**Background**

A rural delivery service sends parcels from small depots to villages that vans reach slowly. It needs an electric hexacopter delivery drone that flies out alone, lands, leaves the parcel and flies home. We expect to build 100 a year. The maker is a small aircraft-equipment firm with an assembly hall and a general machine shop. It can buy composite, sheet, plastic, cast, printed, tube and electronic work from regional suppliers.

**Goals**

- Carry 10 kg in the service's standard carton, 230 x 370 x 125 mm.
- Serve villages up to 10 km away and return, cruising at 70 km/h.
- Release the carton with nobody present, letting it fall no more than 200 mm, and take off again with the carton standing on the ground.
- If one motor stops, hold height with the payload and land.
- Works cost of about 8,000 US dollars, without packs.

**Constraints**

- Aircraft class limits: 15 kg empty with packs, 25 kg at take-off.
- The depots' chargers serve 44.4 V lithium packs.
- With rotors spread, the craft must fit a landing bay 2.3 m square.
- For van transport it comes apart with hand tools, and no piece may exceed 1.6 x 1.0 m.
- A loaded touchdown at 1.4 m/s must leave no permanent bend.
- A person beside the craft must be able to cut all motor power by hand, whatever the flight computer is doing.
- It flies in rain falling from above.

The designer's answer:

**What the brief adds up to**

The class limit allows 25 kg, but my mass budget comes out higher: rotors 1.9 kg, stators and pods 2.8, arms and booms 2.5, centre frame and bay 2.1, fairing 2.0, legs 1.0, holders 0.4, avionics 0.5, the switch's tube 0.2, packs 3.9. That is about 17 kg empty and 27 kg loaded, so I size everything for 27 kg. The electric leads aren't in this sum and may add almost 1 kg. Each rotor then lifts 27 x 9.81 / 6 = 44 N in hover.

**1. Two banks of three rotors**

A six-spoke star with the same propellers is about as long, but it needs six arm joints and six plugs to come apart. I put three rotors on each side boom and carry each boom on two parallel arms, so four joints release all the rotors; only the switch's tube (section 9) comes off besides. Whole, the craft is about 1.28 m wide over its motors and too big for the van limit. Apart, the body is 1.05 x 0.81 m and a bank with folded blades about 1.45 x 0.5 m.

**2. Propellers that fit the landing bay**

At 660 mm across and 690 mm between neighbours, the tip circles clear each other by 28 mm and the craft measures 2.02 x 1.85 m over its rotors. Propellers of 760 mm at the same spacing rule would make it 2.32 m long, over the limit. Propellers of 560 mm would need 18% more ideal hover power.

**3. Motors sized by the one that stops**

- I estimate 1.6 N m at 2,900 rpm for 44 N, and about 3 N m at 4,000 rpm for 83 N.
- With one motor dead and its opposite throttled back, four rotors carry 265 N, or 66 N each. That takes about 1.6 x 66 / 44 = 2.4 N m.
- A direct-drive outrunner rated 2 N m, with a 3.1 N m peak, can do this for a landing but not for the flight home.
- At 120 rpm/V, 4,000 rpm needs 33 V of the 44.4 V supply, so no gearbox is needed.
- Neighbours turn opposite ways, and both banks stand upright. If they leaned 8 degrees inward, an end rotor and its opposite going out would leave two side forces of 66 N x sin 8° = 9 N, 680 mm fore and aft of the middle. These would turn the craft with about 12 N m, which the other rotors can't balance, so it would spin.

**4. Blades that fold without loading a thread**

A blade of about 55 g, centred 160 mm from the axis, pulls 0.055 x 0.16 x 419² = 1.5 kN at 4,000 rpm. A stainless sleeve seated in hub and top plate takes this. The M5 bolt only clamps it. PTFE washers and a wave spring hold the blade where it is put. At 1,200 blades a year, moulding in glass-filled nylon pays for its tools.

**5. Arms, booms and the plug-in root**

- Arm and boom tubes are 6061, 35 x 1 mm. An end rotor at peak puts 83 N x 450 mm = 37 N m into the boom at the tee's mouth. Over a section modulus of 883 mm³ that is 42 MPa.
- Carbon tube of the same size would save about 0.4 kg over 3.6 m. The cost aim decides for aluminium; this is the first place to spend money on mass.
- A bank's full 249 N acts at a lever of about 380 mm on the outer arm clamps. Each arm brings 47 N m there, and the clamps, 70 mm apart, turn it into 670 N at the inner one. Both clamps stand between two 2 mm decks.
- At the root a spigot enters a socket, two dogs take the twist, and an M44 collar draws the joint shut with a hook spanner. The electric plug mates in the same movement.

**6. Letting go of 10 kg with a small servo**

Two trapdoors would each hold half the load. At full thrust that is 95 N about 64 mm from the hinge, or 6.1 N m, and even in hover 3.1 N m has to be held all the time. Instead, four flat arms swing sideways under the carton.

- Each arm hangs from a spindle whose head rests on a plain bush, so the servo carries no weight.
- To open under a standing load it overcomes about 25 N x 0.4 x 35 mm = 0.35 N m of carton friction. It gives 1 N m rated and 3.2 N m stalled.
- The arms reach 30 mm under the carton, or 23 mm if it lies fully to one side.
- Spring leaves centre the carton fore and aft and push it out.
- The carton drops 155 mm. Standing, it is 125 mm high, and the lowest belly screws are 141 mm up.

**7. Legs that are the springs**

Each skid and its two legs are one bent 42CrMo4 tube, 16 x 0.6 mm. At 500 N a leg, the bending where it leaves the cross tube is 500 x 235 mm = 118 N m, or 1,090 MPa. Aluminium would stay bent. Hardened and tempered to 39 HRC, the steel yields at about 1,100 MPa, so on paper it stays elastic with almost nothing in hand. I estimate 35 J for the set.

**8. A skin for 100 craft a year**

Injection tools for a metre-long shell can't be recovered at this volume within the cost aim. The covers are vacuum-formed 1.2 mm ABS, trimmed by router. The groove round the waist would lock a one-piece shell on its tool, so each side of the groove is a separate ring, bonded on. Upper pieces lap over lower ones like shingles.

**9. Power, wiring and the hand cut-off**

- Two 8 Ah packs run in parallel. The motors' peak is 6 x 35 = 210 A, or 105 A a pack behind 125 A fuses.
- Leads run inside the tubes: one motor through one arm of a bank, two through the other. Speed controllers sit in the pods under their motors.
- A latching switch feeds the gates of MOSFETs in the motors' return, so opening it cuts all six without the flight computer.
- The switch sits at the end of a 14 x 1.5 mm aluminium tube that reaches 100 mm aft past the rotor tips. In the tail itself it would be reached through a 280 mm gap between the turning rear rotors; here the hand stays about 300 mm from both.
- Two clamps on the upper deck hold this tube. With it the body would be 1.61 m long, too much for the van, so it comes off: lift the lid, unplug its lead from the distribution board, loosen two screws and draw it out.
- The flight controller stands on gel mounts.

**How the pieces are made**

- Laser-cut sheet: decks, flight controller tray, antenna tiers, holder arms; bay frames and spring leaves are also bent.
- Laser-cut plate, then machined: arm clamps, leg sockets and the clamps of the switch's tube.
- Milled or turned 6061: pods, stator carriers, bells, hubs, root joints. Motor shafts and blade sleeves are turned from stainless steel.
- Investment casting: the tees, 400 a year with a skewed branch that would waste much solid bar.
- Sawn and drilled: arm, boom and cross tubes. The switch's tube is sawn and tapped.
- Printed PETG: rails, hatch frame, lid catch, battery tray.
- Moulded: blades and lamp covers.
- Bought: stators, magnet rings, 6901 bearings, servos, controllers, packs, plugs, avionics.

**Order of assembly**

1. Screw clamps, bay sides with their holders, leg sockets and leaves to the lower deck.
2. Fit boards and avionics, then the upper deck.
3. Lower the finished upper shell on, push the root sockets in and pinch them.
4. Plug in the skids, then close the belly from below.
5. Bond each bank in a fixture, draw its leads through, and fit motors and lamps.
6. Plug in the banks, fit the balanced propellers, the switch's tube, packs, hatch and lid.

For service, the lid lifts off over the packs and the nose hatch opens over the flight controller.

**Check against the brief**

- Payload and carton: the bay takes the carton with 7 mm of room on each side. Lift of 6 x 83 = 498 N is 1.9 times the loaded weight, an estimate to be tested.
- Radius of 10 km: missed. The packs give 568 Wh down to a 20% reserve. At about 3.6 kW loaded and half that empty, the trip needs about 770 Wh. I estimate 4 to 5 km with climbs and wind. A question to the buyer: can depots stand within 4 km of the villages, or should a winged craft be designed instead?
- Cruise at 70 km/h: to be tested.
- Mass: missed, at about 17 kg empty and 27 kg at take-off, before the leads. Larger packs would make it worse. With the leads about 3.2 kg must go: carbon tubes save 0.4 kg, and the other 2.8 kg has to be worked out in fairing, centre frame and pods, at a higher cost. That is two fifths of their 6.9 kg, stators included, so a new mass budget must first show whether this layout can get there. The model below has none of these savings yet, and the mass, the landing with one motor dead, the legs, the switch's tube, the costing and the buyer's answer on the radius hold up its release.
- Release: the drop is met, at 155 mm of the 200 allowed. A standing carton clears the belly screws by 16 mm, less a little sag of the legs; letting go cleanly and taking off over it are to be tested.
- One motor stopped: missed so far. The thrust suffices on paper, and the upright banks leave no side forces to spin the craft. But the rotors left can turn it one way only and not hold its heading, so a landing with any one motor dead has to be worked out and tested.
- Touchdown at 1.4 m/s: needs 26 J against an estimated 35 J, but only while the rotors still carry the weight. Without their lift, 265 N over the legs' 35 mm of travel adds 9 J, and nothing is left. Stronger legs, or lift held until the craft stands, have to be worked out first; then to be tested, since the steel has little margin.
- 44.4 V packs: met, 12 cells x 3.7 V in each.
- Landing bay: met, 2.13 x 1.85 m with the switch's tube, in 2.3 m square.
- Van transport: met, longest piece about 1.45 m of 1.6 m, widest 0.81 m of 1.0 m; a hook spanner, hex keys and a screwdriver for the lid's slotted latch take it apart.
- Hand cut-off: provided in the circuit, with the switch behind the rotor tips; to be tested. About 45 N sideways at its end would leave the switch's tube bent, and whether it shakes in flight is to be tested too. It needs a stouter section or a stay, which the model doesn't have yet.
- Rain: to be tested. The body stays open downward through the bay.
- Cost: not costed; parts and hours must be priced before release. Aluminium tube, formed covers and few dedicated tools serve it, but the lighter parts that the mass calls for will raise it.
- Loading is from below with little room under the belly, so depots will want a stand.

design.py (build123d, millimetres) builds the pieces and their assembly, and ends with product, the parts list, where each made piece names the folder of its shop programs. Its other words: bodies: what moves as one, the first standing still; joins: how the copies of a body hold; joints: a tree, each at 0 in the pose drawn; after: joints that move first; holds_by: the pair that keeps a setting, or hand, or load; loose: taken away before the rest moves; cables: drawn only; order: each copy with the way it comes from, and how far; show: about six seconds of the product at work; comes_out: pulls right out; bends: pressed aside as the other moves; limbs: a latch, tab or flap that bends as part of its piece; carries: the load of its use; yearly: how many are made in a year; spec: the ratings, loads, sizes and flows of such a product; drives: what moves each axis; tools: tool points with their payload; balances: it walks, flies, swims or balances. Part 1 of 4:

FILE: design.py
import functools
import math

from build123d import *


# Fairing. An oval is (half width, nose y, tail y, fullness at the nose, at the tail); a line adds its height at nose, middle and tail.
SKIN = 1.2
BOND, SEAM = 0.15, 0.8  # glue line; gap between covers
LAP, LAP_DRAFT, TONGUE = 10, 0.25, 8  # at skirt and lip the upper piece laps over the lower like a shingle; the lower half's tongue plugs into the upper half
FLOOR_Z = 144
FLOOR = (160, -235, 235, 3.4, 3.4, FLOOR_Z, FLOOR_Z, FLOOR_Z)
BILGE = (188, -335, 300, 3, 3, FLOOR_Z, FLOOR_Z, FLOOR_Z)
TURN = (218, -452, 385, 2.6, 2.6, 215, 185, 255)
CHINE = (228, -472, 428, 2.42, 2.45, 257, 212, 325)
LIP = (233, -478, 445, 2.4, 2.45, 280, 228, 345)
GROOVE = (221, -468, 436, 2.4, 2.45, 305, 250, 368)
SKIRT = (235, -499, 552, 2.4, 2.75, 330, 276, 412)
RIDGE = (166, -471, 485, 2.6, 2.65)
SPINE_Y, SPINE = (-480, 490), (358, 532, 455, 561, 510, 463, 434)  # control heights of the back's middle line
CROWN = 0.0022  # the back falls by this times x squared
RIDGE_ROUND, BEAD_W, BEAD_H = 8, 22, 2.5
TOP_CENTRE_Y = 130
CAP_BASE, CAP_TOP, CAP_H = (110, -141, 312, 3.4, 3.4), (89, -58, 240, 3.6, 3.6), 21
CAP_TAPER, CAP_TAB = 0.36, (42, 26)  # the cap widens aft; half width and length of the tab at its tail
CAP_WINDOW = (94, -108, 290, 3.2, 3.2)  # in the lid
LID_FRONT, LID_DROP = -277, 14  # the lid's side seam lies this far down from the ridge
GRIP_W, GRIP_L = 60, 9
HATCH_W, HATCH_FRONT, HATCH_NOTCH = 208, -387, (24, 8.6)
HATCH_SCREWS = [(-96, -292), (96, -292), (0, -378)]
AROUND = [math.pi / 2 + k * math.pi / 24 for k in range(48)]
ARM_HOLE_D, BOOT_D, BOOT_Z = 48, 51.5, (-55, -39)  # foam round each arm, squeezed 30% where it leaves the shell
LEG_GAP, LEG_TRAVEL = 20, 5  # the legs spring upward in their slots
SENSOR_X, SENSOR_Y, LENS_D = 50, -214, 14  # range finder and camera in the belly
RAIL_HALF, RAIL_IN, RAIL_WALL, RAIL_DROP, RAIL_TOP, MAGNET_Y, MAGNET_D, MAGNET_H, POST_D = 155, 122, 9, 13, 427, 135, 12, 3, 16  # lid seats
POST_SEAT_D, POST_BOSS_D, POST_DEPTH, POST_LEAD_IN, POST_SLOT = POST_D + 0.5, POST_D + 4.6, 6, 1, 3  # the aft seat is a slot, so much longer than wide
LID_BAR_X, LID_BAR_HALF, LID_BAR_T, LID_RIB = (123, 143), RAIL_HALF - 8, 2.4, (3.2, 10, 1.2)  # the lid rail's bar; width, depth and root radius of its rib
LEDGE_W, TAPE_T, TAPE_GAP, SEAL_IN, SEAL_W, SEAL_T = 8, 1.5, 0.2, 1, 3, 2  # a ledge reaches so far to each side of the covers' seams; its foam seals are squeezed 25%
LEDGE_DEPTH, SEAL_JOINT_Y = SKIN + TAPE_T, 320
HATCH_FRAME, HATCH_FRAME_T, HATCH_BOSS = (2, -13), 2, (8, 8)  # its edges, from the seam
CATCH_W, CATCH_T, CATCH_L, CATCH_FOOT, CATCH_BARB, CATCH_HEAD, CATCH_PLAY = 48, 1.6, 28, 3, 2.2, 4.2, 0.5  # the thumb catch that stands in the lid's grip
CATCH_SWING = 8
WELL, WELL_WALL, HOSE_D, HOSE_X, HOSE_Y = (GRIP_W, 10, CATCH_L + CATCH_FOOT), 1.6, 4, 27, -278  # the closed well under the grip, and its drain
LATCH_AT, LATCH_HEAD, LATCH_GRIP, LATCH_CAM, LATCH_SQUARE = 2.5, (16, 1.5), 4.3, (16, 8, 1.5), 4.5  # quarter-turn latch in the lid's tail
PANEL_D, NUT_GAP = 12, 0.15  # the thread of the latch and of the arming switch

# Rotor banks. A bank stands upright, so that no side forces spin the craft when a motor stops; its two booms are swept back from the middle motor.
MID_X, MID_Z, BANK_TILT = 593, 535.1, 0
BOOM_L, BOOM_SWEEP = 690, 10
ARM_Y, ARM_RISE = 195, 20
TUBE_D, TUBE_WALL = 35, 1
SLEEVE_D, SLEEVE_BORE, RIVET_HOLE = 39, 35.2, 3.3
TEE_D, TEE_BORE, TEE_RUN, TEE_BRANCH, TEE_STOP, TEE_WAY = 40, 35.4, 42, 85, 28, 26
TEE_MOUTH, TEE_LEAD_IN = 36.2, 2
TEE_BUSH, TEE_BUSH_FLANGE = (22, 20, 18), (30, 1)  # lines the boom's hole, where the leads turn
TEE_PINS, TEE_ARM_PIN, TEE_PAD_D, TEE_PAD = 30, 66, 9, 21.5
TEE_AT = ARM_Y / math.cos(math.radians(BOOM_SWEEP))
TEE_ANGLE = math.degrees(math.acos(math.sin(math.radians(BOOM_SWEEP)) * math.cos(math.radians(ARM_RISE - BANK_TILT))))
TEE_IN = TEE_AT * math.sin(math.radians(BOOM_SWEEP))
TEE_X, TEE_Z = MID_X - TEE_IN * math.cos(math.radians(BANK_TILT)), MID_Z - TEE_IN * math.sin(math.radians(BANK_TILT))
ARM_SLOPE = math.tan(math.radians(ARM_RISE))
ARM_Z = TEE_Z - TEE_X * ARM_SLOPE  # where the arms' axes cross the middle plane

# Arm root: z runs outward along the arm, from the face where socket and spigot meet. Outlines are (radius, z).
ROOT_AT = 239
ARM_L = TEE_X / math.cos(math.radians(ARM_RISE)) - ROOT_AT
ROOT_THREAD, ROOT_PITCH, ROOT_THREAD_L = 44, 1.5, 14  # M44 x 1.5
SOCKET_L, SOCKET_D, SOCKET_NECK_D, SOCKET_NECK, SOCKET_BORE = 184, 38, 40, 59, 35
SPIGOT_D, SPIGOT_L, SPIGOT_BORE, FLANGE_D, FLANGE_T, SLEEVE_L, TUBE_SEAT = 36, 36, 30, 42, 9, 58, 9
DOG_W, DOG_H, DOG_PLAY, DOG_LEAD_IN, DOG_SLOT, DOG_FLOOR = 10, 4.5, 0.06, 0.5, (-3, 7.5), 17.2  # two dogs on the socket's face take the arm's twist
STOP_D, STOP_L, STOP_SLOT = 3, 10, 3.05  # a dowel in the inner clamp sets the socket's depth and turn
SLEEVE_PIN = 40
COLLAR_D, COLLAR_LOW, COLLAR_HIGH, CATCH_Z = 50, -13, 15, 11.8
HOOK_SLOTS, HOOK_W, HOOK_DEPTH = 4, 6, 2.5  # for a hook spanner DIN 1810 A 45-50, at 40 N m
RECEPTACLE_L, PLUG_L, PLUG_SEAT_D, FLOAT = 18, 32, 32, 0.2  # each half of the arm's plug floats on a shoulder, held and clocked by its key screw
PLUG_GAP, KEY_BACK, KEY_L, KEY_HOLE = 0.5, 12, 8, 3.2  # between the halves' faces, so that the flange shuts first; the key screw behind each face
RECEPTACLE_Z = -SPIGOT_L - PLUG_GAP
SOCKET_OUT = [(SOCKET_D / 2 - 0.5, -SOCKET_L), (SOCKET_D / 2, 1 - SOCKET_L), (SOCKET_D / 2, -SOCKET_NECK - 3), (SOCKET_NECK_D / 2, -SOCKET_NECK),
              (SOCKET_NECK_D / 2, -ROOT_THREAD_L - 2), (ROOT_THREAD / 2, -ROOT_THREAD_L), (ROOT_THREAD / 2, -1), (FLANGE_D / 2, 0), (FLANGE_D / 2, DOG_H)]
SOCKET_IN = [(SPIGOT_D / 2 + 0.6, DOG_H), (SPIGOT_D / 2, DOG_H - 0.6), (SPIGOT_D / 2, RECEPTACLE_Z - RECEPTACLE_L),
             (SOCKET_BORE / 2, RECEPTACLE_Z - RECEPTACLE_L), (SOCKET_BORE / 2, -SOCKET_L)]
SPIGOT_OUT = [(SPIGOT_D / 2 - 0.7, -SPIGOT_L), (SPIGOT_D / 2 - 0.04, 1.5 - SPIGOT_L), (SPIGOT_D / 2 - 0.04, 0), (FLANGE_D / 2, 0), (FLANGE_D / 2, FLANGE_T),
              (SLEEVE_D / 2, FLANGE_T), (SLEEVE_D / 2, SLEEVE_L - 0.5), (SLEEVE_D / 2 - 0.5, SLEEVE_L)]
SPIGOT_IN = [(SLEEVE_BORE / 2 + 0.5, SLEEVE_L), (SLEEVE_BORE / 2, SLEEVE_L - 0.5), (SLEEVE_BORE / 2, TUBE_SEAT), (SPIGOT_BORE / 2, TUBE_SEAT),
             (SPIGOT_BORE / 2, PLUG_L - SPIGOT_L), (PLUG_SEAT_D / 2, PLUG_L - SPIGOT_L), (PLUG_SEAT_D / 2, 0.3 - SPIGOT_L), (PLUG_SEAT_D / 2 + 0.3, -SPIGOT_L)]
COLLAR_OUT = [(COLLAR_D / 2 - 0.8, COLLAR_LOW), (COLLAR_D / 2, COLLAR_LOW + 0.8), (COLLAR_D / 2, COLLAR_HIGH - 1.2), (COLLAR_D / 2 - 1.2, COLLAR_HIGH)]
COLLAR_IN = [(SLEEVE_D / 2 + 0.25, COLLAR_HIGH), (SLEEVE_D / 2 + 0.25, FLANGE_T), (ROOT_THREAD / 2 + 0.2, FLANGE_T), (ROOT_THREAD / 2 + 0.2, 0),
             (ROOT_THREAD / 2, 0), (ROOT_THREAD / 2, COLLAR_LOW + 0.3), (ROOT_THREAD / 2 + 0.3, COLLAR_LOW)]

# Motor pod: z is the rotor's axis, and 0 is both the booms' level and the face that the motor stands on. The feed comes in by the socket along x.
POD_D, POD_H, POD_WALL, POD_PLATE = 88, 20, 2, 3
POD_NECK, POD_SEAT, POD_REACH, POD_PIN = 46, 50, 92, 74
POD_WAY_D, POD_WAY_Z, POD_PILOT_H, POD_WELL = 13, -9.8, 0.8, (20, 2.2)
POD_DRAIN_L, POD_DRAIN_W, POD_DRAIN_TURNS = 91, 4, (70, 160)  # two crossed grooves under the motor let rain out of the well and the carrier, over the pod's rim
END_POD, MID_POD = (0,), (0, 180 - 2 * BOOM_SWEEP)  # directions of the tube sockets
EARTH_SCREW_Z = -5.5
LEAD_R, LEAD_SLOT, LEAD_LIP = 36.5, (17, 7.5), 1.2  # the phases' slot and its grommet
MOTOR_SCREW_R = 20  # motor foot, 4 x M4 on a 40 circle
LAMP_SCREW_R, LAMP_BOSS_D, LAMP_TURN, BOARD_T, LAMP_BOARD_D = 37, 9, 210, 1.6, 82
COVER_D, COVER_H, COVER_WALL, COVER_DRAFT = 87, 9, 1.6, 3
DRAINS, DRAIN_R, DRAIN_D = 6, 39, 2
ESC_D, ESC_H, ESC_BASE, ESC_SOCKET_R = 50, 13, 2, 21
FEED_PLUG, PHASE_PLUG, LAMP_PLUG = (0, 12, 10, 11), (-90, 16, 6, 17.5), (180, 6, 4, 8)  # direction, width, height and length of the controller's plugs

# Motor: an 80 x 10 outrunner of 36 slots and 42 poles, 120 rpm/V, with a 0.5 air gap
BELL_D, RING_BORE, RING_Z, BELL_TOP, BELL_UNDER, BELL_FLAT_R = 87, 84.4, (3, 22), 26, 21, 16
BELL_WINDOWS, BELL_WINDOW_R, SPOKE_W = 6, (19, 39), 6
STATOR_D, STATOR_BORE, STATOR_Z, SLOTS, POLES, AIR_GAP = 80, 60, (8, 18), 36, 42, 0.5
SHAFT_D, SHAFT_BORE, SHAFT_HEAD_D, SHAFT_HEAD_H, SHAFT_END, CLIP_GROOVE = 12, 7, 15, 2, -0.8, 11.5
BEARING_D, BEARING_W, BEARING_Z = 24, 6, (2, 13)  # 6901
CARRIER_H = BEARING_Z[1] + BEARING_W
CARRIER_HUB_D, CARRIER_RIM_D, CARRIER_WEB, CARRIER_SPOKE = 29, 56, 8, 9
CARRIER_OUT = [(STATOR_BORE / 2 + 0.7, 0), (STATOR_BORE / 2 + 1, 0.3), (STATOR_BORE / 2 + 1, STATOR_Z[0]), (STATOR_BORE / 2 - 0.02, STATOR_Z[0]),
               (STATOR_BORE / 2 - 0.02, CARRIER_H - 0.6), (STATOR_BORE / 2 - 0.6, CARRIER_H)]
SEAT_R, SHOULDER_R = (BEARING_D - 0.01) / 2, 10.8  # K7
CARRIER_IN = [(SEAT_R + 0.4, CARRIER_H), (SEAT_R, CARRIER_H - 0.4), (SEAT_R, BEARING_Z[1]), (SHOULDER_R, BEARING_Z[1]), (SHOULDER_R, BEARING_Z[0] + BEARING_W),
              (SEAT_R, BEARING_Z[0] + BEARING_W), (SEAT_R, 0.4), (SEAT_R + 0.4, 0)]
SPACER_D, SPACER_BORE, SPACER_RIB_D, SPACER_END, SPACER_LEAD_IN = 15, SHAFT_D + 0.1, 2 * SHOULDER_R - 1, 2, 0.3  # between the bearings' inner rings
SPACER_L = BEARING_Z[1] - BEARING_Z[0] - BEARING_W
SPACER_OUT = [(SPACER_D / 2, 0), (SPACER_D / 2, SPACER_END), (SPACER_RIB_D / 2, SPACER_END), (SPACER_RIB_D / 2, SPACER_L - SPACER_END),
              (SPACER_D / 2, SPACER_L - SPACER_END), (SPACER_D / 2, SPACER_L)]
SPACER_IN = [(SPACER_BORE / 2 + SPACER_LEAD_IN, SPACER_L), (SPACER_BORE / 2, SPACER_L - SPACER_LEAD_IN), (SPACER_BORE / 2, SPACER_LEAD_IN), (SPACER_BORE / 2 + SPACER_LEAD_IN, 0)]
BELL_OUT = [(RING_BORE / 2 - 0.35, CARRIER_H), (RING_BORE / 2 - 0.025, CARRIER_H + 0.6), (RING_BORE / 2 - 0.025, RING_Z[1]), (BELL_D / 2, RING_Z[1]),
            (BELL_D / 2, RING_Z[1] + 0.8), (BELL_D / 2 - 0.7, RING_Z[1] + 1.5), (BELL_FLAT_R, BELL_TOP)]
BELL_BORE, BELL_BOSS_D, BELL_RIM_R = SHAFT_D - 0.03, 14.5, 40.5
SHAFT_OUT = [(SHAFT_D / 2 - 0.4, SHAFT_END), (SHAFT_D / 2, SHAFT_END + 0.6), (SHAFT_D / 2, BEARING_Z[0] - 1.1), (CLIP_GROOVE / 2, BEARING_Z[0] - 1.1), (CLIP_GROOVE / 2, BEARING_Z[0]),
             (SHAFT_D / 2, BEARING_Z[0]), (SHAFT_D / 2, BELL_TOP), (SHAFT_HEAD_D / 2 - 0.03, BELL_TOP), (SHAFT_HEAD_D / 2 - 0.03, BELL_TOP + SHAFT_HEAD_H - 0.4), (SHAFT_HEAD_D / 2 - 0.4, BELL_TOP + SHAFT_HEAD_H)]

# Folding propeller, 660 x 300. A blade's row is (x from its pivot, leading edge y, trailing edge y, thickness, edge thickness, angle).
PROP_SCREW_R, PROP_SCREW_ANGLE = 10.5, 20  # propeller seat, 4 x M3 on a 21 circle, under the plate's windows
PIVOT_R, HUB_W, HUB_BLOCK, HUB_BAR_Z, HUB_SCREW_Z, HUB_BORE = 35, 24, 28, (32, 36), 30.5, 12
WASHER_D, WASHER_T, ROOT_T, PLATE_T = 18, 1, 6, 2.5
PLATE_WINDOW, PLATE_WINDOW_PITCH, PLATE_EYE = (14, 14), 27, 6
WAVE_D, WAVE_GAP = 18, 0.7
BLADE_Z = HUB_BAR_Z[1] + WASHER_T + ROOT_T / 2
PLATE_Z = BLADE_Z + ROOT_T / 2 + WASHER_T + WAVE_GAP
HUB_TOP = PLATE_Z
BLADE = [(13, 11, -11, ROOT_T, ROOT_T, 0), (26, 12, -19, 5.2, 3.2, 5), (45, 14, -33, 4.6, 1.6, 13), (65, 15, -45, 4.4, 1, 17),
         (120, 14, -41, 4, 1, 15), (175, 13, -35, 3.4, 1, 12.5), (235, 12, -29, 2.8, 1, 10), (295, 11, -23, 2, 1, 8)]
BLADE_WIDEST, CAMBER = 3, 0.0035
PIVOT_D, PIVOT_BORE, PIVOT_PLAY, PLATE_HOLE, HUB_SEAT, PLATE_SEAT = 8, 5.1, 0.25, 5.3, 1.5, 1.2  # the sleeve that a blade swings on, and its seats
SLEEVE_JOURNAL, PIVOT_L = PIVOT_D - 0.03, HUB_SEAT + PLATE_Z - HUB_BAR_Z[1] + PLATE_SEAT
FOLD = (-115.7, 124.7)  # an anticlockwise blade's swing, from straight out
# name, turning sense seen from above, and how hub and blades stand
ROTORS = [("front left", 1, -92, (13, 9)), ("middle left", -1, -101, (4, 4)), ("rear left", 1, 138, (79, -98)),
          ("rear right", -1, 63, (11, 4)), ("middle right", 1, 60, (52, -97)), ("front right", -1, -5, (-5, -8))]

DECK_T, DECK_HALF = 2, 143
CLAMP_X, CLAMP_T, CLAMP_H, CLAMP_HALF, CLAMP_LEG, CLAMP_SCREW_Y = (63, 133), 8, 78, 23, 9, 18
PINCH_Y, EAR_Y, EAR_H, SLIT, LUG_Y, LUG_H = 27.5, 33, 20, 1.2, 27, 12
CLAMP_BORE_Z = (CLAMP_H - (CLAMP_X[1] - CLAMP_X[0]) * ARM_SLOPE) / 2
STOP_Z = CLAMP_X[0] / math.cos(math.radians(ARM_RISE)) - ROOT_AT
DECK_Z = ARM_Z + CLAMP_X[0] * ARM_SLOPE - CLAMP_BORE_Z  # top of the lower deck
UPPER_Z = DECK_Z + CLAMP_H + DECK_T  # top of the upper deck
SPINE_X = CLAMP_X[1]  # the line of screws along each side
PILLAR_Y, LOWER_END, LOWER_WAIST, LOWER_TIP, NOSE_HALF, UPPER_END = 60, 380, 316, 66, 16, 232
TAIL_HALF, TAIL_STEP, TAIL_END = 70, 324, 376
ACCESS_D, CLINCH_HOLE = 8.5, 4.2
LOOM_X, CLIP_Y, CLIP_D, CLIP_T, CLIP_REACH, CLIP_POST = 86, 55, 12, 1.2, 14, 30  # two cable clips on each post: feeds below, signal leads above
CLIP_X, CLIP_LEGS = LOOM_X + CLIP_REACH, 2 * CLIP_T + 0.2

LEG_D, LEG_WALL, LEG_Y, LEG_Z, LEG_IN, KNEE_X, SKID_X, LEG_BEND = 16, 0.6, 293, 260, 95, 262, 393, 40
PAD_D, PAD_Y, PAD_RING_D, PAD_RING_L = 28, (130, 228), 26, 6
CROSS_D, CROSS_WALL, CROSS_HALF, LEG_SEAT_D, LEG_SEAT_L, HANGER_EYE = 19, 1.5, 158, 16.25, 66, 19.2
HANGER_T, HANGER_D, HANGER_STEM, HANGER_TOP, HANGER_SCREW_Y, HEAD_WAY = 10, 28, 12, (34, 12), 12, 7.5

PARCEL, PARCEL_PLAY = (230, 370, 125), 7  # low enough to slide under the belly; room on each side for a box that is large or bulges
BAY_T, BAY_X, BAY_OUT, BAY_HALF, BAY_END, BAY_TIP = 1.5, PARCEL[0] / 2 + PARCEL_PLAY, 148, 158, 313, 30
BAY_OPENING = (*(size + 2 * PARCEL_PLAY + 4 for size in PARCEL[:2]), 6)
BELLY_STUD_D, BELLY_STUD_L, BELLY_STUDS, BELLY_WASHER = 7.1, 14, [(138, -146), (138, 0), (138, 146)], (9, 4.3, 0.8)
BAY_TOP = DECK_Z - DECK_T
SILL_Z = FLOOR_Z + SKIN + BELLY_STUD_L  # top of the side frames' lower flange
HOLDER_X, HOLDER_Y, HOLDER_REACH, HOLDER_W, HOLDER_T, HOLDER_DROP = 135, 100, 50, 18, 4, 4.6
SPINDLE_D, SPINDLE_FLATS, SPINDLE_HEAD, HORN_W, HORN_SLOT = 10, 7, (16, 8), 8.3, 5
BUSH_D, BUSH_L, BUSH_FLANGE, HOLDER_WASHER = 12, 10, (18, 1), (12, 4.3, 1)
SERVO_CASE, SERVO_AXIS, SERVO_EARS, SERVO_EAR_T, SERVO_UP, SERVO_HOLES = (40.4, 20, 36.7), 10.1, 54.5, 2.5, 10, (49.5, 10)  # standard servo
SERVO_MID = SERVO_AXIS - SERVO_CASE[0] / 2
SERVO_Z = 31  # the ears' free face over the sill; the servo hangs output down
HOUSING_W, HOUSING_BASE, HOUSING_POST, HOUSING_BOSS = 18, 3, 8, (18, 10)
PARCEL_Z = SILL_Z - HOLDER_DROP
END_BAR_D, END_BAR_Z = 8, 218
END_BAR_Y = PARCEL[1] / 2 + PARCEL_PLAY + END_BAR_D / 2
LEAF_T, LEAF_W, LEAF_R, LEAF_SCREW_Y, LEAF_L, LEAF_SLOPE = 0.5, 36, 2.5, (122, 136), 100, 50
LEAF_FREE = 6  # degrees that a free leaf leans further into the bay
EYE, EYE_D = (20, 16, 10), 8
EYE_Z = [PARCEL_Z + PARCEL[2] + lift for lift in (-3, 7)]  # the left sensor sees a carton that is aboard, the right one only a carton that is lifted clear of the arms
CARTON_STOP, CARTON_STOP_STUD = (8, 35), 10  # four posts under the deck end the carton's lift before the leaves take a set; their studs hold the clip posts
RANGER, CAMERA = (35, 21, 14), (26, 26, 20)

PACK, PACK_X = (66, 170, 92), 35
TRAY_T, TRAY_H, TRAY_SCREW, STRAP_Y, STRAP = 2, 22, (45, 94), 45, (20, 1.5)
STRAP_X = PACK_X + PACK[0] / 2
PDB, PDB_Y, PDB_SCREW, PDB_LIFT = (130, 104), 318, (59, 46), 8
PDB_Z = DECK_Z + PDB_LIFT + BOARD_T
PACK_PLUGS, MOTOR_PLUGS = [(-22, -36), (22, -36)], [(x, y) for x in (54, -54) for y in (-24, 0, 24)]
PACK_PLUG, MOTOR_PLUG = (27, 13, 36, 14, 7.2), (16, 8, 24, 7.2, 4.5)  # 7 mm bullet and XT60 pairs: x, y, height, pin pitch, hole
PILOT_Y, PILOT, PILOT_CUBE, PILOT_TRAY, DAMPER_AT, DAMPER = -336, (94, 44, 17), (38, 22), (100, 66), (40, 26), (10, 10)
PILOT_SOCKET_X, PILOT_ROWS, STUD_L = 33, (13, 4, -5, -14), 5
PILOT_Z = DECK_Z + DAMPER[1] + BAY_T
TIER, TIER_POST, TIER_LIFT, AERIAL = (80, 66), (32, 20), 40, (54, 16)  # one antenna over each pair of arms: their 390 base gives the heading
COMPASS, COMPASS_Y, REGULATOR, REGULATOR_AT = (24, 24, 8), -402, (55, 25, 12), (81, -328)
SWITCH_L, RADIO, GROMMET_Y = 22, (52, 30, 12), -250
# The arming switch is screwed into the end of a tube that reaches aft past the rotor tips; two clamps on the upper deck hold the tube
SWITCH_TUBE_D, SWITCH_TUBE_BORE, SWITCH_TUBE_L, SWITCH_TUBE_Y, SWITCH_TUBE_RISE, SWITCH_TAP = 14, 11, 952, 158, 9, 24
TUBE_CLAMP_Y, TUBE_CLAMP_T, TUBE_CLAMP_FOOT, TUBE_CLAMP_BODY, TUBE_CLAMP_SCREW_X, TUBE_PINCH_Z = 30, 10, (38, 6), (20, 25), 14, 20.5
TUBE_BOOT_D, TUBE_BOOT_Y, TUBE_HOLE_D = 18, (536, 556), 16.8  # foam round the tube, squeezed 30% where it leaves the shell

PITCH = {3: 0.5, 4: 0.7, 5: 0.8}
CLEAR = {3: 3.4, 4: 4.5, 5: 5.5}
UP, DOWN = (Align.CENTER, Align.CENTER, Align.MIN), (Align.CENTER, Align.CENTER, Align.MAX)
FLIP = Rot(180, 0, 0)
GROMMET = (12, 8, 16, 2)  # hole, bore, flange and its thickness


def four(x, y, y0=0):
    return [(i * x, y0 + j * y) for j in (-1, 1) for i in (-1, 1)]


def both(points):
    """An outline from its right half."""
    return [*points, *((-x, y) for x, y in reversed(points))]


def polar(r, angle):
    return r * math.cos(math.radians(angle)), r * math.sin(math.radians(angle))


def sink(d, depth):
    Cylinder(d / 2, depth, align=DOWN, mode=Mode.SUBTRACT)


def tapped(d, depth):
    sink(d, depth)
    sink(d - PITCH[d], depth + 3 * PITCH[d])


def rounded(points, radius):
    with BuildSketch() as outline:
        Polygon(*points, align=None)
        fillet(outline.vertices(), radius)
    return outline.sketch


def section(points):
    """Half the section of a turned piece, from (radius, z)."""
    with BuildSketch(Plane.XZ) as half:
        Polygon(*points, align=None)
    return half.sketch


def spoked(count, inner, outer, spoke, corner, turn=0):
    """The windows between the spokes of a wheel."""
    with BuildSketch() as windows:
        Circle(outer)
        Circle(inner, mode=Mode.SUBTRACT)
        with PolarLocations(outer / 2, count, turn):
            Rectangle(outer + 2, spoke, mode=Mode.SUBTRACT)
        fillet(windows.vertices(), corner)
    return windows.sketch


def radial(r, z, angle=0):
    """A place on a cylinder about z, facing outward."""
    return Rot(0, 0, angle) * Pos(r, 0, z) * Rot(0, 90, 0)


# ---------------------------------------------------------------- the fairing's surfaces

def bezier(points, f):
    n = len(points) - 1
    return functools.reduce(lambda a, b: a + b, (p * (math.comb(n, k) * f ** k * (1 - f) ** (n - k)) for k, p in enumerate(points)))


def oval(shape, t):
    """The point at angle t of an oval, with its heights if it has any."""
    half, nose, tail, fore, aft = shape[:5]
    c, s = math.cos(t), math.sin(t)
    n = (fore + aft) / 2 + (aft - fore) / 2 * s
    q = (abs(c) ** n + abs(s) ** n) ** (-1 / n)
    front, middle, back = shape[5:] or (0, 0, 0)
    rise = (front - middle) * (-q * s) ** 3 if s < 0 else (back - middle) * (q * s) ** 5
    return Vector(half * q * c, (nose + tail + (tail - nose) * q * s) / 2, middle + rise)


def back_point(x, y, above=0):
    """The point of the crowned back over x, y, lifted along its normal, and that normal."""
    f, run = (y - SPINE_Y[0]) / (SPINE_Y[1] - SPINE_Y[0]), SPINE_Y[1] - SPINE_Y[0]
    normal = Vector(2 * CROWN * x, (bezier(SPINE, f - 0.001) - bezier(SPINE, f + 0.001)) / (0.002 * run), 1).normalized()
    return Vector(x, y, bezier(SPINE, f) - CROWN * x * x) + normal * above, normal


def on_back(p, above=0):
    return back_point(p.X, p.Y, above)[0]


def flank(a, b, f, start, end, low=0.3, high=0.7):
    """An S-curve from a up to b that leaves a nearly upright."""
    run, rise = Vector(b.X - a.X, b.Y - a.Y), Vector(0, 0, b.Z - a.Z)
    return bezier([a, a + run * start + rise * low, a + run * end + rise * high, b], f)


def beside(line, t, inward, up):
    along = oval(line, t + 0.001) - oval(line, t - 0.001)
    return oval(line, t) + Vector(-along.Y, along.X).normalized() * inward + Vector(0, 0, up)


def outer_lap(line, t, f):
    return beside(line, t, -LAP_DRAFT * math.cos(f * math.pi / 2), LAP * (f - 0.5))


def inner_lap(line, t, f):
    return beside(line, t, SKIN + BOND + LAP_DRAFT * (1 - f), LAP * (f - 0.5))


def in_band(s, count):
    band = min(max(int(s), 0), count - 1)
    return band, s - band


def belly(t, s):
    """s counts a surface's bands from below: 0 bottom, 1 chine, 2 lap."""
    band, f = in_band(s, 3)
    if band == 0:
        return bezier([oval(line, t) for line in (FLOOR, BILGE, TURN, CHINE)], f)
    if band == 1:
        return flank(oval(CHINE, t), inner_lap(LIP, t, 0), f, 0.33, 0.98)
    return inner_lap(LIP, t, f)


def lower_waist(t, s):
    """Bands: 0 lap, 1 flank, 2 tongue."""
    band, f = in_band(s, 3)
    tongue = lambda g: beside(GROOVE, t, SKIN + SEAM + 2 * LAP_DRAFT * g, TONGUE * g)
    if band == 0:
        return outer_lap(LIP, t, f)
    if band == 1:
        return flank(outer_lap(LIP, t, 1), tongue(0), f, 0.01, 0.97)
    return tongue(f)


def upper_waist(t, s):
    """Bands: 0 flank, 1 lap."""
    band, f = in_band(s, 2)
    if band == 0:
        aft = max(math.sin(t), 0) ** 2
        return flank(oval(GROOVE, t), inner_lap(SKIRT, t, 0), f, 0.06 + 0.06 * aft, 0.99, 0.3 + 0.2 * aft, 0.5 - 0.25 * aft)
    return inner_lap(SKIRT, t, f)


def side(t, below):
    """The upper shell's side, from the skirt (0) to so many mm below the ridge (1)."""
    skirt, ridge = outer_lap(SKIRT, t, 1), on_back(oval(RIDGE, t), BEAD_H)
    return lambda f: flank(skirt, ridge, f * (1 - below / (ridge - skirt).length), 0.01, 0.56, 0.3 + 0.25 * max(math.sin(t), 0) ** 4, 0.72)


def body(t, s):
    """The upper shell with its covers. Bands: 0 lap, 1 side, 2 ridge, 3 bead, 4 back."""
    band, f = in_band(s, 5)
    if band == 0:
        return outer_lap(SKIRT, t, f)
    if band == 1:
        return side(t, RIDGE_ROUND)(f)
    ridge, centre = oval(RIDGE, t), Vector(0, TOP_CENTRE_Y)
    inward = lambda mm: ridge + (centre - ridge).normalized() * mm
    if band == 2:
        return bezier([side(t, RIDGE_ROUND)(1), on_back(ridge, BEAD_H), on_back(inward(RIDGE_ROUND), BEAD_H)], f)
    if band == 3:
        return on_back(inward(RIDGE_ROUND + (BEAD_W - RIDGE_ROUND) * f), BEAD_H * (1 - f * f * (3 - 2 * f)))
    return on_back(inward(BEAD_W) + (centre - inward(BEAD_W)) * (0.7 * f))


def on_tail(s):
    """A place on the tail's middle line, facing outward."""
    forward = body(math.pi / 2, s + 0.01) - body(math.pi / 2, s - 0.01)
    return Plane(body(math.pi / 2, s), x_dir=(1, 0, 0), z_dir=forward.cross(Vector(1, 0, 0))).location


def shield(shape, t, tab=CAP_TAB[1]):
    """An oval drawn out to the cap's plan."""
    p, (nose, tail) = oval(shape, t), shape[1:3]
    aft = (2 * p.Y - nose - tail) / (tail - nose)
    x = p.X * (1 + CAP_TAPER * aft)
    return Vector(x, p.Y + tab * max(aft, 0) * math.exp(-(x / CAP_TAB[0]) ** 4))


def cap(t, s):
    """The antenna cap. Bands: 0 flared wall, 1 shoulder, 2 top."""
    (band, f), base, top = in_band(s, 3), shield(CAP_BASE, t), shield(CAP_TOP, t)
    centre, foot = Vector(0, (CAP_TOP[1] + CAP_TOP[2]) / 2), BOND + SKIN
    wall = lambda g: on_back(base + (top - base) * g, bezier([foot, foot, foot + 0.4 * CAP_H, CAP_H], g))
    roof = lambda g: on_back(top + (centre - top) * g, CAP_H)
    if band == 0:
        return wall(0.88 * f)
    if band == 1:
        return bezier([wall(0.88), wall(1), roof(0.06)], f)
    return roof(0.06 + 0.9 * f)


def ring(surface, s, depth=0):
    """The points round a surface at s, sunk by depth."""
    e, points = 1e-4, []
    for t in AROUND:
        up = (surface(t, s + e) - surface(t, s)).normalized() + (surface(t, s) - surface(t, s - e)).normalized()
        points.append(surface(t, s) - (surface(t + e, s) - surface(t - e, s)).cross(up).normalized() * depth)
    return points


def loop(points):
    return Wire([Edge.make_spline(points, periodic=True, parameters=list(range(len(points) + 1)))])


def bands(surface, first, last, depth=0):
    """One lofted face for each band, and the wires at both ends."""
    rows = [[loop(ring(surface, band + k / 8, depth)) for k in range(9)] for band in range(first, last)]
    return [Shell.make_loft(wires).face() for wires in rows], rows[0][0], rows[-1][-1]


def strip(a, b):
    return Shell.make_loft([a, b], ruled=True).face()


def sewn(faces):
    return Solid(Shell(faces)).fix()


@functools.cache
def moulding(surface, first, last, floor=False, roof=False, depth=0, thickness=SKIN):
    """A wall of even thickness under a surface, open at both ends unless it has a floor or a roof."""
    (outer, low, high), (inner, low_in, high_in) = bands(surface, first, last, depth), bands(surface, first, last, depth + thickness)
    bottom = [Face(low), Face(low_in)] if floor else [strip(low, low_in)]
    top = [Face.make_surface(high), Face.make_surface(high_in)] if roof else [strip(high, high_in)]
    return sewn(outer + inner + bottom + top)


def layer(outline, depth=0, thickness=SKIN):
    """A sheet so far under the outside of back and sides, cut to an outline seen from above."""
    with BuildPart() as sheet:
        add(moulding(body, 1, 5, depth=depth, thickness=thickness))
        extrude(outline, amount=MID_Z, dir=(0, 0, 1), mode=Mode.INTERSECT)
    return sheet.part


def flat(points):
    return Face(loop([Vector(p.X, p.Y) for p in points]))


def lid_outline(grow):
    """The lid seen from above, to the middle of its seams and grow beyond."""
    points = [side(t, LID_DROP)(1) for t in AROUND]
    wire = loop([Vector(p.X, p.Y) for p in points])
    with BuildSketch() as outline:
        add(flat([Vector(p.X, p.Y) + wire.tangent_at(Vector(p.X, p.Y)).cross(Vector(0, 0, grow)) for p in points]))
        split(bisect_by=Plane.XZ.offset(grow - LID_FRONT), keep=Keep.BOTTOM)
        fillet(outline.vertices().group_by(Axis.Y)[0], max(5 + grow, 4.5))
    return outline.sketch


def hatch_outline(grow, past=0):
    with BuildSketch() as outline:
        with Locations((0, (HATCH_FRONT + LID_FRONT + past) / 2)):
            RectangleRounded(HATCH_W + 2 * grow, LID_FRONT + past - HATCH_FRONT + 2 * grow, max(4 + grow, 4.2))
    return outline.sketch


# ---------------------------------------------------------------- fairing

CATCH = Plane(back_point(0, LID_FRONT + GRIP_L)[0], x_dir=(1, 0, 0), z_dir=back_point(0, LID_FRONT + GRIP_L)[1]).location
LATCH = on_tail(LATCH_AT)
SWITCH_TUBE = Plane((0, SWITCH_TUBE_Y, UPPER_Z + SWITCH_TUBE_RISE), x_dir=(1, 0, 0), z_dir=(0, 1, 0)).location
SWITCH = SWITCH_TUBE * Pos(0, 0, SWITCH_TUBE_L)
TUBE_HOLE = SWITCH_TUBE * Pos(0, 0, TUBE_BOOT_Y[1] + 4 - SWITCH_TUBE_Y)
CAM_SCREW = Pos(0, 0, -LATCH_GRIP - LATCH_CAM[2]) * FLIP


def hatch_screw_places():
    return [Plane(*back_point(x, y)[:1], z_dir=back_point(x, y)[1]).location for x, y in HATCH_SCREWS]


def grip(grow):
    with BuildSketch() as outline:
        with Locations((0, LID_FRONT)):
            RectangleRounded(GRIP_W + 2 * grow, 2 * (GRIP_L + grow), 4.5 + grow)
    return outline.sketch


def lid_cut():
    return lid_outline(-SEAM / 2) - grip(0) - flat([shield(CAP_WINDOW, t, 0) for t in AROUND])


def cap_outline():
    return flat(ring(cap, 0.06))


def shell_opening():
    with BuildSketch() as opening:
        add([lid_outline(SEAM / 2), hatch_outline(SEAM / 2, 10)])
        with Locations((0, HATCH_FRONT)):
            SlotOverall(*HATCH_NOTCH)  # to pry the hatch up
    return opening.sketch


def ledge_rim():
    with BuildSketch() as rim:
        add([lid_outline(LEDGE_W), hatch_outline(LEDGE_W, 10)])
        fillet(rim.vertices().filter_by(lambda v: abs(abs(v.X) - HATCH_W / 2 - LEDGE_W) + abs(v.Y - LID_FRONT + LEDGE_W) < 0.01), 4.5)
    return rim.sketch


def ledge_outline():
    with BuildSketch() as window:
        add(lid_outline(-LEDGE_W) - grip(LEDGE_W))
        fillet(window.vertices().group_by(Axis.Y)[0].filter_by(lambda v: abs(v.X) < GRIP_W), 4.5)
    with BuildSketch() as outline:
        add(ledge_rim() - window.sketch - hatch_outline(-LEDGE_W))
        with Locations(*HATCH_SCREWS):
            Circle(HATCH_BOSS[0] / 2 + 1, mode=Mode.SUBTRACT)
        with Locations((0, LID_FRONT + (WELL[1] + 1) / 2)):
            SlotOverall(WELL[0], WELL[1] + 1, mode=Mode.SUBTRACT)
    return outline.sketch


def leg_notches(way, z):
    """Slots for the four legs, from z on, open toward way."""
    with BuildSketch(Plane.YZ) as slots:
        with Locations(*[(y, z + way * 25) for y in (-LEG_Y, LEG_Y)]):
            SlotCenterToCenter(50, LEG_GAP, rotation=90)
    return slots.sketch


@functools.cache
def make_upper_shell():
    with BuildPart() as shell:
        add(moulding(body, 0, 5))
        extrude(shell_opening(), amount=MID_Z, dir=(0, 0, 1), mode=Mode.SUBTRACT)
        with Locations(*ARM_HOLES):
            sink(ARM_HOLE_D, 60)
        with Locations(TUBE_HOLE):
            sink(TUBE_HOLE_D, 40)
    return shell.part


@functools.cache
def make_lid():
    with BuildPart() as lid:
        add(layer(lid_cut()))
        with Locations(LATCH * Pos(0, 0, 1)):
            sink(PANEL_D + 0.2, 5)
    return lid.part


@functools.cache
def make_hatch():
    with BuildPart() as hatch:
        add(layer(hatch_outline(-SEAM / 2)))
        with Locations(*[at * Pos(0, 0, 2) for at in hatch_screw_places()]):
            sink(CLEAR[3], 6)
    return hatch.part


@functools.cache
def make_cap():
    with BuildPart() as part:
        add(moulding(cap, 0, 3, roof=True))
        extrude(cap_outline(), amount=MID_Z, dir=(0, 0, 1), mode=Mode.INTERSECT)
    return part.part


@functools.cache
def make_upper_waist():
    # The groove round the waist would lock a one-piece shell on its forming tool, so each flank is a ring of its own
    with BuildPart() as waist:
        add(moulding(upper_waist, 0, 2))
        extrude(leg_notches(-1, LEG_Z + LEG_TRAVEL), amount=KNEE_X, both=True, mode=Mode.SUBTRACT)
        with Locations(TUBE_HOLE):
            sink(TUBE_HOLE_D, 40)
    return waist.part


@functools.cache
def make_lower_waist():
    with BuildPart() as waist:
        add(moulding(lower_waist, 0, 3))
        extrude(leg_notches(1, LEG_Z), amount=KNEE_X, both=True, mode=Mode.SUBTRACT)
    return waist.part


def belly_holes():
    with BuildSketch() as holes:
        RectangleRounded(*BAY_OPENING)
        with Locations(*both(BELLY_STUDS), (0, HOSE_Y)):
            Circle(CLEAR[4] / 2)
        with Locations((-SENSOR_X, SENSOR_Y), (SENSOR_X, SENSOR_Y)):
            Circle(LENS_D / 2 + 0.5)
    return holes.sketch


@functools.cache
def make_belly():
    with BuildPart() as tub:
        add(moulding(belly, 0, 3, floor=True))
        extrude(belly_holes(), amount=FLOOR_Z + 15, mode=Mode.SUBTRACT)
    return tub.part


@functools.cache
def make_cover_ledge():
    """Lies under all seams of lid and hatch. Rain that enters a seam runs along it, outside the seals, and out where the seam is lowest."""
    with BuildPart() as ledge:
        add(layer(ledge_outline(), LEDGE_DEPTH))
        with Locations(*ARM_HOLES):
            sink(ARM_HOLE_D, 60)
    return ledge.part


@functools.cache
def ledge_tapes():
    """The four lengths: nose, left, right, tail."""
    with BuildPart() as tape:
        add(layer(ledge_rim() - shell_opening(), SKIN, TAPE_T))
        with Locations(*ARM_HOLES):
            sink(ARM_HOLE_D, 60)
        with Locations((0, -ARM_Y), (0, SEAL_JOINT_Y)):
            Box(2 * SKIRT[0], TAPE_GAP, MID_Z, align=UP, mode=Mode.SUBTRACT)
    nose, *sides, tail = tape.solids().sort_by(lambda length: length.bounding_box().min.Y)
    return nose, *sorted(sides, key=lambda length: -length.bounding_box().min.X), tail


@functools.cache
def lid_seals():
    """The fore and the aft length."""
    edge = lambda inset: lid_outline(-inset) - grip(inset + 1)
    with BuildPart() as seal:
        add(layer(edge(SEAL_IN) - edge(SEAL_IN + SEAL_W), LEDGE_DEPTH - SEAL_T, SEAL_T))
        with Locations((0, SEAL_JOINT_Y)):
            Box(2 * SKIRT[0], TAPE_GAP, MID_Z, align=UP, mode=Mode.SUBTRACT)
    return seal.solids().sort_by(Axis.Y)


@functools.cache
def make_hatch_seal():
    return layer(hatch_outline(-SEAL_IN) - hatch_outline(-SEAL_IN - SEAL_W), LEDGE_DEPTH - SEAL_T, SEAL_T)


def lining(x0, x1, y0, y1, thickness, depth=SKIN + BOND):
    """A slab that lies so far under the back."""
    rows = []
    for k in range(7):
        y = y0 + (y1 - y0) * k / 6
        top = [back_point(x0 + (x1 - x0) * i / 6, y, -depth)[0] for i in range(7)]
        top = [Vector(p.X, y, on_back(Vector(p.X, y)).Z - depth / back_point(p.X, y)[1].Z) for p in top]
        low = [p - Vector(0, 0, thickness) for p in top]
        rows.append(Wire([Edge.make_spline(top), Edge.make_line(top[-1], low[-1]), Edge.make_spline(low[::-1]), Edge.make_line(low[0], top[0])]))
    return Solid.make_loft(rows)


@functools.cache
def make_hatch_frame():
    """Bonded under the ledge: it takes the hatch's screws, and its well takes the lid's catch."""
    depth, (width, length, deep) = LEDGE_DEPTH + SKIN + BOND, WELL
    outline = hatch_outline(HATCH_FRAME[0]) + grip(LEDGE_W - 1) - hatch_outline(HATCH_FRAME[1])
    with BuildPart() as frame:
        add(lining(-HATCH_W / 2 - 10, HATCH_W / 2 + 10, HATCH_FRONT - 10, LID_FRONT + 25, HATCH_FRAME_T, depth))
        extrude(outline, amount=MID_Z, dir=(0, 0, 1), mode=Mode.INTERSECT)
        with BuildSketch(Plane(CATCH * Pos(0, CATCH_PLAY - length / 2) * Rot(90, 0, 0))):
            half, top = width / 2 + WELL_WALL, -depth - HATCH_FRAME_T / 2
            with BuildLine():
                arch = ThreePointArc((-half, top - CROWN * half ** 2), (0, top), (half, top - CROWN * half ** 2))
                Polyline(arch @ 0, (-half, -deep - WELL_WALL), (half, -deep - WELL_WALL), arch @ 1)
            make_face()
        extrude(amount=length / 2 + WELL_WALL, both=True)
        with Locations(CATCH * Pos(0, CATCH_PLAY - length / 2)):
            Box(*WELL, align=DOWN, mode=Mode.SUBTRACT)
            with Locations((HOSE_X, 0, -deep)):
                sink(HOSE_D, WELL_WALL)
        with Locations(*[at * Pos(0, 0, -SKIN - 0.1) for at in hatch_screw_places()]):
            Cylinder(HATCH_BOSS[0] / 2, HATCH_BOSS[1], align=DOWN)
            sink(4, HATCH_BOSS[1] - 2)  # for M3 heat-set inserts
        front = frame.faces().sort_by(Axis.Y)[0]
        chamfer(front.edges().sort_by(SortBy.LENGTH)[-2:].sort_by(Axis.Z)[0], 0.6)
    return frame.part


@functools.cache
def make_lid_catch():
    """Its barb lies over the edge of the lid's grip, which is the origin; a thumb pushes it forward."""
    back, front, toe = -CATCH_PLAY, -CATCH_PLAY - CATCH_T, CATCH_PLAY + BOND - WELL[1]
    with BuildPart() as catch:
        with BuildSketch(Plane.YZ) as outline:
            Polygon((toe, -WELL[2]), (CATCH_PLAY - BOND, -WELL[2]), (CATCH_PLAY - BOND, -CATCH_L), (back, -CATCH_L), (back, 0.1), (CATCH_BARB, 0.1), (CATCH_BARB, 0.7),
                    (back, CATCH_HEAD), (front, CATCH_HEAD), (front, -CATCH_L), (toe, -CATCH_L), align=None)
            fillet(outline.vertices().filter_by(lambda v: abs(v.Y + CATCH_L) < 0.01 and front - 0.01 < v.X < back + 0.01), 0.8)
        extrude(amount=CATCH_W / 2, both=True)
    return catch.part


def aft_seat(width):
    with BuildSketch(Plane.XY.offset(RAIL_TOP)) as slot:
        with Locations((SPINE_X, MAGNET_Y)):
            SlotCenterToCenter(POST_SLOT, width, rotation=90)
    return slot.sketch


def shell_rail():
    """Bonded inside the shell's left flank, under the ledge: it steps up onto the upper deck, whose edge locates it, and seats the lid.
    The round fore seat locates the lid; the slotted aft seat only guides it sideways."""
    flank_at = lambda depth: bands(body, 1, 2, depth)[0][0]

    def inside(shape, depth):
        """What lies so far under the flank, with its sharp lower edge blunted."""
        part = min(shape.split(flank_at(depth), Keep.ALL), key=lambda s: s.center().X)
        foot = part.intersect(Plane.XY.offset(part.bounding_box().min.Z + 1.5)).face()
        return part & Solid.extrude(foot.moved(Pos(0, 0, -2)), (0, 0, RAIL_WALL + 3))

    step, low, boss = DECK_HALF + 0.5, UPPER_Z - RAIL_DROP, RAIL_TOP - UPPER_Z - 1
    blank = Solid.make_box(80, 2 * RAIL_HALF, RAIL_WALL, Plane((step, -RAIL_HALF, low)))
    with BuildPart() as rail:
        add(inside(blank, SKIN + BOND))
        add(inside(blank.moved(Pos(-1, 0, 3)).fuse(blank.moved(Pos(-1, 4, 3)), blank.moved(Pos(-1, -4, 3))).clean(), SKIN + BOND + 2.5), mode=Mode.SUBTRACT)
        chamfer(rail.faces().sort_by(Axis.Z)[-1].edges().filter_by(lambda e: e.length > RAIL_HALF).sort_by(Axis.X)[0], 1)
        with BuildSketch(Plane.XZ):
            Polygon((RAIL_IN, UPPER_Z), (step, UPPER_Z), (step, low), (step + 2, low), (step + 2, UPPER_Z + 3), (RAIL_IN, UPPER_Z + 3), align=None)
        extrude(amount=RAIL_HALF, both=True)
        with BuildSketch(Plane.XY.offset(low - 1)):
            with Locations(*[(163, y) for y in (-98, 0, 98)]):
                RectangleRounded(30, 84, 8)
        extrude(amount=5, mode=Mode.SUBTRACT)
        with Locations((SPINE_X, -MAGNET_Y, RAIL_TOP)):
            Cylinder(POST_BOSS_D / 2, boss, align=DOWN)
            sink(POST_SEAT_D, POST_DEPTH)
            Cone(POST_SEAT_D / 2, POST_SEAT_D / 2 + POST_LEAD_IN, POST_LEAD_IN, align=DOWN, mode=Mode.SUBTRACT)
        extrude(aft_seat(POST_BOSS_D), amount=-boss)
        extrude(aft_seat(POST_SEAT_D), amount=-POST_DEPTH, mode=Mode.SUBTRACT)
        rim = rail.faces().filter_by(Plane.XY).group_by(Axis.Z)[-1].sort_by(Axis.Y)[-1]
        chamfer(rim.inner_wires()[0].edges(), POST_LEAD_IN)
        with Locations(*[(SPINE_X, y, RAIL_TOP - POST_DEPTH) for y in (-MAGNET_Y, MAGNET_Y)]):
            sink(MAGNET_D + 0.2, MAGNET_H)
        with Locations(*[(SPINE_X, y, UPPER_Z + 3) for y in (-PILLAR_Y, PILLAR_Y)]):
            sink(CLEAR[4], 3)
    return rail.part


def lid_rail():
    """Bonded under the lid's left edge: its two posts drop into the seats, where magnets hold them."""
    rebate = lining(LID_BAR_X[0] + LID_RIB[0], LID_BAR_X[1] + 5, -RAIL_HALF, RAIL_HALF, LID_RIB[1]).moved(Pos(0, 0, -LID_BAR_T))
    bar = lining(*LID_BAR_X, -LID_BAR_HALF, LID_BAR_HALF, LID_RIB[1]) - fillet(rebate.edges().sort_by(Axis.Z)[-1], LID_RIB[2])
    long_edges = lambda: bar.edges().filter_by(lambda e: e.length > RAIL_HALF).sort_by(Axis.X)
    bar = chamfer(long_edges()[:-2].sort_by(Axis.Z)[0], 1)
    bar = chamfer([*long_edges()[-2:], long_edges().sort_by(Axis.Z)[-1]], 0.6)
    with BuildPart() as rail:
        for y in (-MAGNET_Y, MAGNET_Y):
            with Locations((SPINE_X, y, RAIL_TOP - POST_DEPTH)):
                Cylinder(POST_D / 2, 45, align=UP)
        chamfer(rail.faces().sort_by(Axis.Z)[:2].edges(), 0.6)
        with Locations(*[Pos(SPINE_X, y, RAIL_TOP - POST_DEPTH) * FLIP for y in (-MAGNET_Y, MAGNET_Y)]):
            sink(MAGNET_D + 0.2, MAGNET_H)
        add(lining(110, 150, -RAIL_HALF, RAIL_HALF, 40).moved(Pos(0, 0, 39)), mode=Mode.SUBTRACT)
        add(bar)
    return rail.part


@functools.cache
def make_left_shell_rail():
    return shell_rail()


@functools.cache
def make_right_shell_rail():
    return mirror(make_left_shell_rail(), Plane.YZ)

@functools.cache
def make_left_lid_rail():
    return lid_rail()


@functools.cache
def make_right_lid_rail():
    return mirror(make_left_lid_rail(), Plane.YZ)


def sleeve(outer, inner, length):
    with BuildPart() as part:
        with BuildSketch():
            Circle(outer / 2)
            Circle(inner / 2, mode=Mode.SUBTRACT)
        extrude(amount=length)
    return part.part


@functools.cache
def make_arm_boot():
    return sleeve(BOOT_D, SOCKET_NECK_D, BOOT_Z[1] - BOOT_Z[0])


# ---------------------------------------------------------------- arms and booms

@functools.cache
def make_root_socket():
    with BuildPart() as socket:
        revolve(section(SOCKET_OUT + SOCKET_IN), Axis.Z)
        with BuildSketch():
            Circle(ROOT_THREAD / 2)
            Rectangle(2 * ROOT_THREAD, DOG_W - DOG_PLAY, mode=Mode.SUBTRACT)
        extrude(amount=DOG_H, mode=Mode.SUBTRACT)
        with BuildSketch(Plane.YZ):
            with Locations(*[(s * (DOG_W - DOG_PLAY) / 2, DOG_H) for s in (-1, 1)]):
                RegularPolygon(DOG_LEAD_IN, 4)
        extrude(amount=ROOT_THREAD, both=True, mode=Mode.SUBTRACT)
        with BuildSketch(Plane.XZ):
            with Locations((0, -SOCKET_L)):
                SlotCenterToCenter(2 * (SOCKET_L + STOP_Z), STOP_SLOT, rotation=90)
        extrude(amount=-SOCKET_D, mode=Mode.SUBTRACT)
        with Locations(radial(SOCKET_NECK_D / 2, RECEPTACLE_Z - KEY_BACK, 90)):
            sink(KEY_HOLE, 6)
    return socket.part


def dog_slot():
    """Seen along x, with z to the right."""
    with BuildSketch() as slot:
        with Locations((sum(DOG_SLOT) / 2, 0)):
            RectangleRounded(DOG_SLOT[1] - DOG_SLOT[0], DOG_W, 2.2)
    return slot.sketch


@functools.cache
def make_root_spigot():
    with BuildPart() as spigot:
        revolve(section(SPIGOT_OUT + SPIGOT_IN), Axis.Z)
        for s in (-1, 1):
            extrude(Plane((s * DOG_FLOOR, 0, 0), x_dir=(0, 0, 1), z_dir=(s, 0, 0)) * dog_slot(), amount=FLANGE_D / 2, mode=Mode.SUBTRACT)
        with Locations(radial(SLEEVE_D / 2, SLEEVE_PIN)):
            sink(RIVET_HOLE, 5)
        with Locations(radial(SPIGOT_D / 2, KEY_BACK - SPIGOT_L)):
            sink(KEY_HOLE, 5)
    return spigot.part


def hook_slots():
    with BuildSketch() as slots:
        with PolarLocations(COLLAR_D / 2 - HOOK_DEPTH, HOOK_SLOTS, 180 / HOOK_SLOTS):
            RectangleRounded(3 * HOOK_DEPTH, HOOK_W, 1.3, align=(Align.MIN, Align.CENTER))
    return slots.sketch


@functools.cache
def make_root_collar():
    with BuildPart() as collar:
        revolve(section(COLLAR_OUT + COLLAR_IN), Axis.Z)
        extrude(Pos(0, 0, FLANGE_T) * hook_slots(), amount=COLLAR_HIGH, mode=Mode.SUBTRACT)
        with Locations(radial(COLLAR_D / 2, CATCH_Z)):
            sink(3, 8)  # the second catch
    return collar.part


def tube_holes(kind):
    """Length of a tube, and its holes as (z, angle, diameter). Rivets and pin screws enter the small ones, cables the large one."""
    if kind == "arm":
        length, at = ARM_L - TEE_STOP - TUBE_SEAT, ARM_L - TEE_ARM_PIN - TUBE_SEAT
        rivets = [(SLEEVE_PIN - TUBE_SEAT, angle, RIVET_HOLE) for angle in (ARM_ROLL, 180 - ARM_ROLL)]  # one serves a fore arm, the other an aft one
        return length, [*rivets, (at, 0, CLEAR[3]), (at, 180, CLEAR[3])]
    length, tee = BOOM_L - 2 * POD_SEAT, TEE_AT - POD_SEAT
    turn, slant = kind * TEE_ROLL, (TUBE_D - TUBE_WALL) / 2 / math.tan(math.radians(TEE_ANGLE))
    return length, [(POD_PIN - POD_SEAT, 0, RIVET_HOLE), (length - POD_PIN + POD_SEAT, 0, RIVET_HOLE), (tee + slant, turn + kind * 90, TEE_BUSH[0] + 2),
                    *((tee + z, turn + a, CLEAR[3]) for z in (-TEE_PINS, TEE_PINS) for a in (0, 180))]


def drilled_tube(kind):
    length, holes = tube_holes(kind)
    with BuildPart() as tube:
        add(sleeve(TUBE_D, TUBE_D - 2 * TUBE_WALL, length))
        for z, angle, d in holes:
            with Locations(radial(TUBE_D / 2, z, angle)):
                sink(d, TUBE_D / 2)
    return tube.part


@functools.cache
def make_arm_tube():
    return drilled_tube("arm")


@functools.cache
def make_fore_boom():
    return drilled_tube(1)


@functools.cache
def make_aft_boom():
    return drilled_tube(-1)


TEE_SCREWS = [Pos(*xy) * turn * Pos(0, 0, TEE_PAD) for xy in ((-TEE_PINS, 0), (TEE_PINS, 0), polar(TEE_ARM_PIN, TEE_ANGLE)) for turn in (Location(), FLIP)]
TEE_LEG = radial(TEE_BRANCH, 0, TEE_ANGLE)


def tee_outside():
    """The boom runs along x; the branch takes the arm."""
    with BuildPart() as tee:
        Cylinder(TEE_D / 2, 2 * TEE_RUN, rotation=(0, 90, 0))
        with Locations(TEE_LEG):
            Cylinder(SLEEVE_D / 2 + 0.2, TEE_BRANCH, align=DOWN)
        with Locations(*TEE_SCREWS):
            Cone(TEE_PAD_D / 2 + 1, TEE_PAD_D / 2, 4, align=DOWN)
    return tee.part


def tee_branch_bore():
    with BuildPart() as bore:
        with Locations(TEE_LEG):
            Cone(TEE_BORE / 2, TEE_MOUTH / 2, TEE_LEAD_IN, align=DOWN)
            Cylinder(TEE_BORE / 2, TEE_BRANCH - TEE_STOP, align=DOWN)
            Cylinder(TEE_WAY / 2, TEE_BRANCH - 8, align=DOWN)
    return bore.part


@functools.cache
def make_tee():
    with BuildPart() as tee:
        add(tee_outside())
        add(tee_branch_bore(), mode=Mode.SUBTRACT)
        Cylinder(TEE_BORE / 2, 2 * TEE_RUN, rotation=(0, 90, 0), mode=Mode.SUBTRACT)
        with Locations(radial(TEE_RUN, 0), radial(TEE_RUN, 0, 180)):
            Cone(TEE_BORE / 2, TEE_MOUTH / 2, TEE_LEAD_IN, align=DOWN, mode=Mode.SUBTRACT)
        with Locations(*TEE_SCREWS):
            sink(3, 6)
    return tee.part


# ---------------------------------------------------------------- pods, motors and propellers

MOTOR_SCREWS = [polar(MOTOR_SCREW_R, 45 + 90 * k) for k in range(4)]
PROP_SCREWS = four(*polar(PROP_SCREW_R, PROP_SCREW_ANGLE))
LAMP_SCREWS = [polar(LAMP_SCREW_R, 120 * k) for k in range(3)]
LAMP_BOSSES = [polar(LAMP_SCREW_R, LAMP_TURN + 120 * k) for k in range(3)]
EARTH_SCREW = radial(POD_D / 2, EARTH_SCREW_Z, LAMP_TURN)  # the pod's bonding point


def pod_outline(sockets):
    with BuildSketch() as outline:
        Circle(POD_D / 2)
        with Locations(*[Rot(0, 0, a) for a in sockets]):
            Rectangle(POD_NECK, SLEEVE_D, align=(Align.MIN, Align.CENTER))
        fillet(outline.vertices().filter_by(lambda v: abs(math.hypot(v.X, v.Y) - POD_D / 2) < 0.01 and abs(v.Y) > 1), 5.5)
    return outline.sketch


def pod_room():
    with BuildSketch() as room:
        Circle(POD_D / 2 - POD_WALL)
        with PolarLocations(LAMP_SCREW_R + LAMP_BOSS_D / 2, 3):
            SlotCenterToCenter(LAMP_BOSS_D, LAMP_BOSS_D, mode=Mode.SUBTRACT)
        fillet(room.vertices().filter_by(lambda v: math.hypot(v.X, v.Y) > POD_D / 2 - POD_WALL - 0.01), 3.3)
    return Rot(0, 0, LAMP_TURN) * room.sketch


def lead_slot(grow=0):
    with BuildSketch() as slot:
        with Locations(polar(LEAD_R, PHASE_PLUG[0])):
            SlotOverall(LEAD_SLOT[0] + 2 * grow, LEAD_SLOT[1] + 2 * grow)
    return slot.sketch


def pod_drain(angle):
    with BuildSketch() as groove:
        SlotOverall(POD_DRAIN_L, POD_DRAIN_W, rotation=angle)
    return groove.sketch
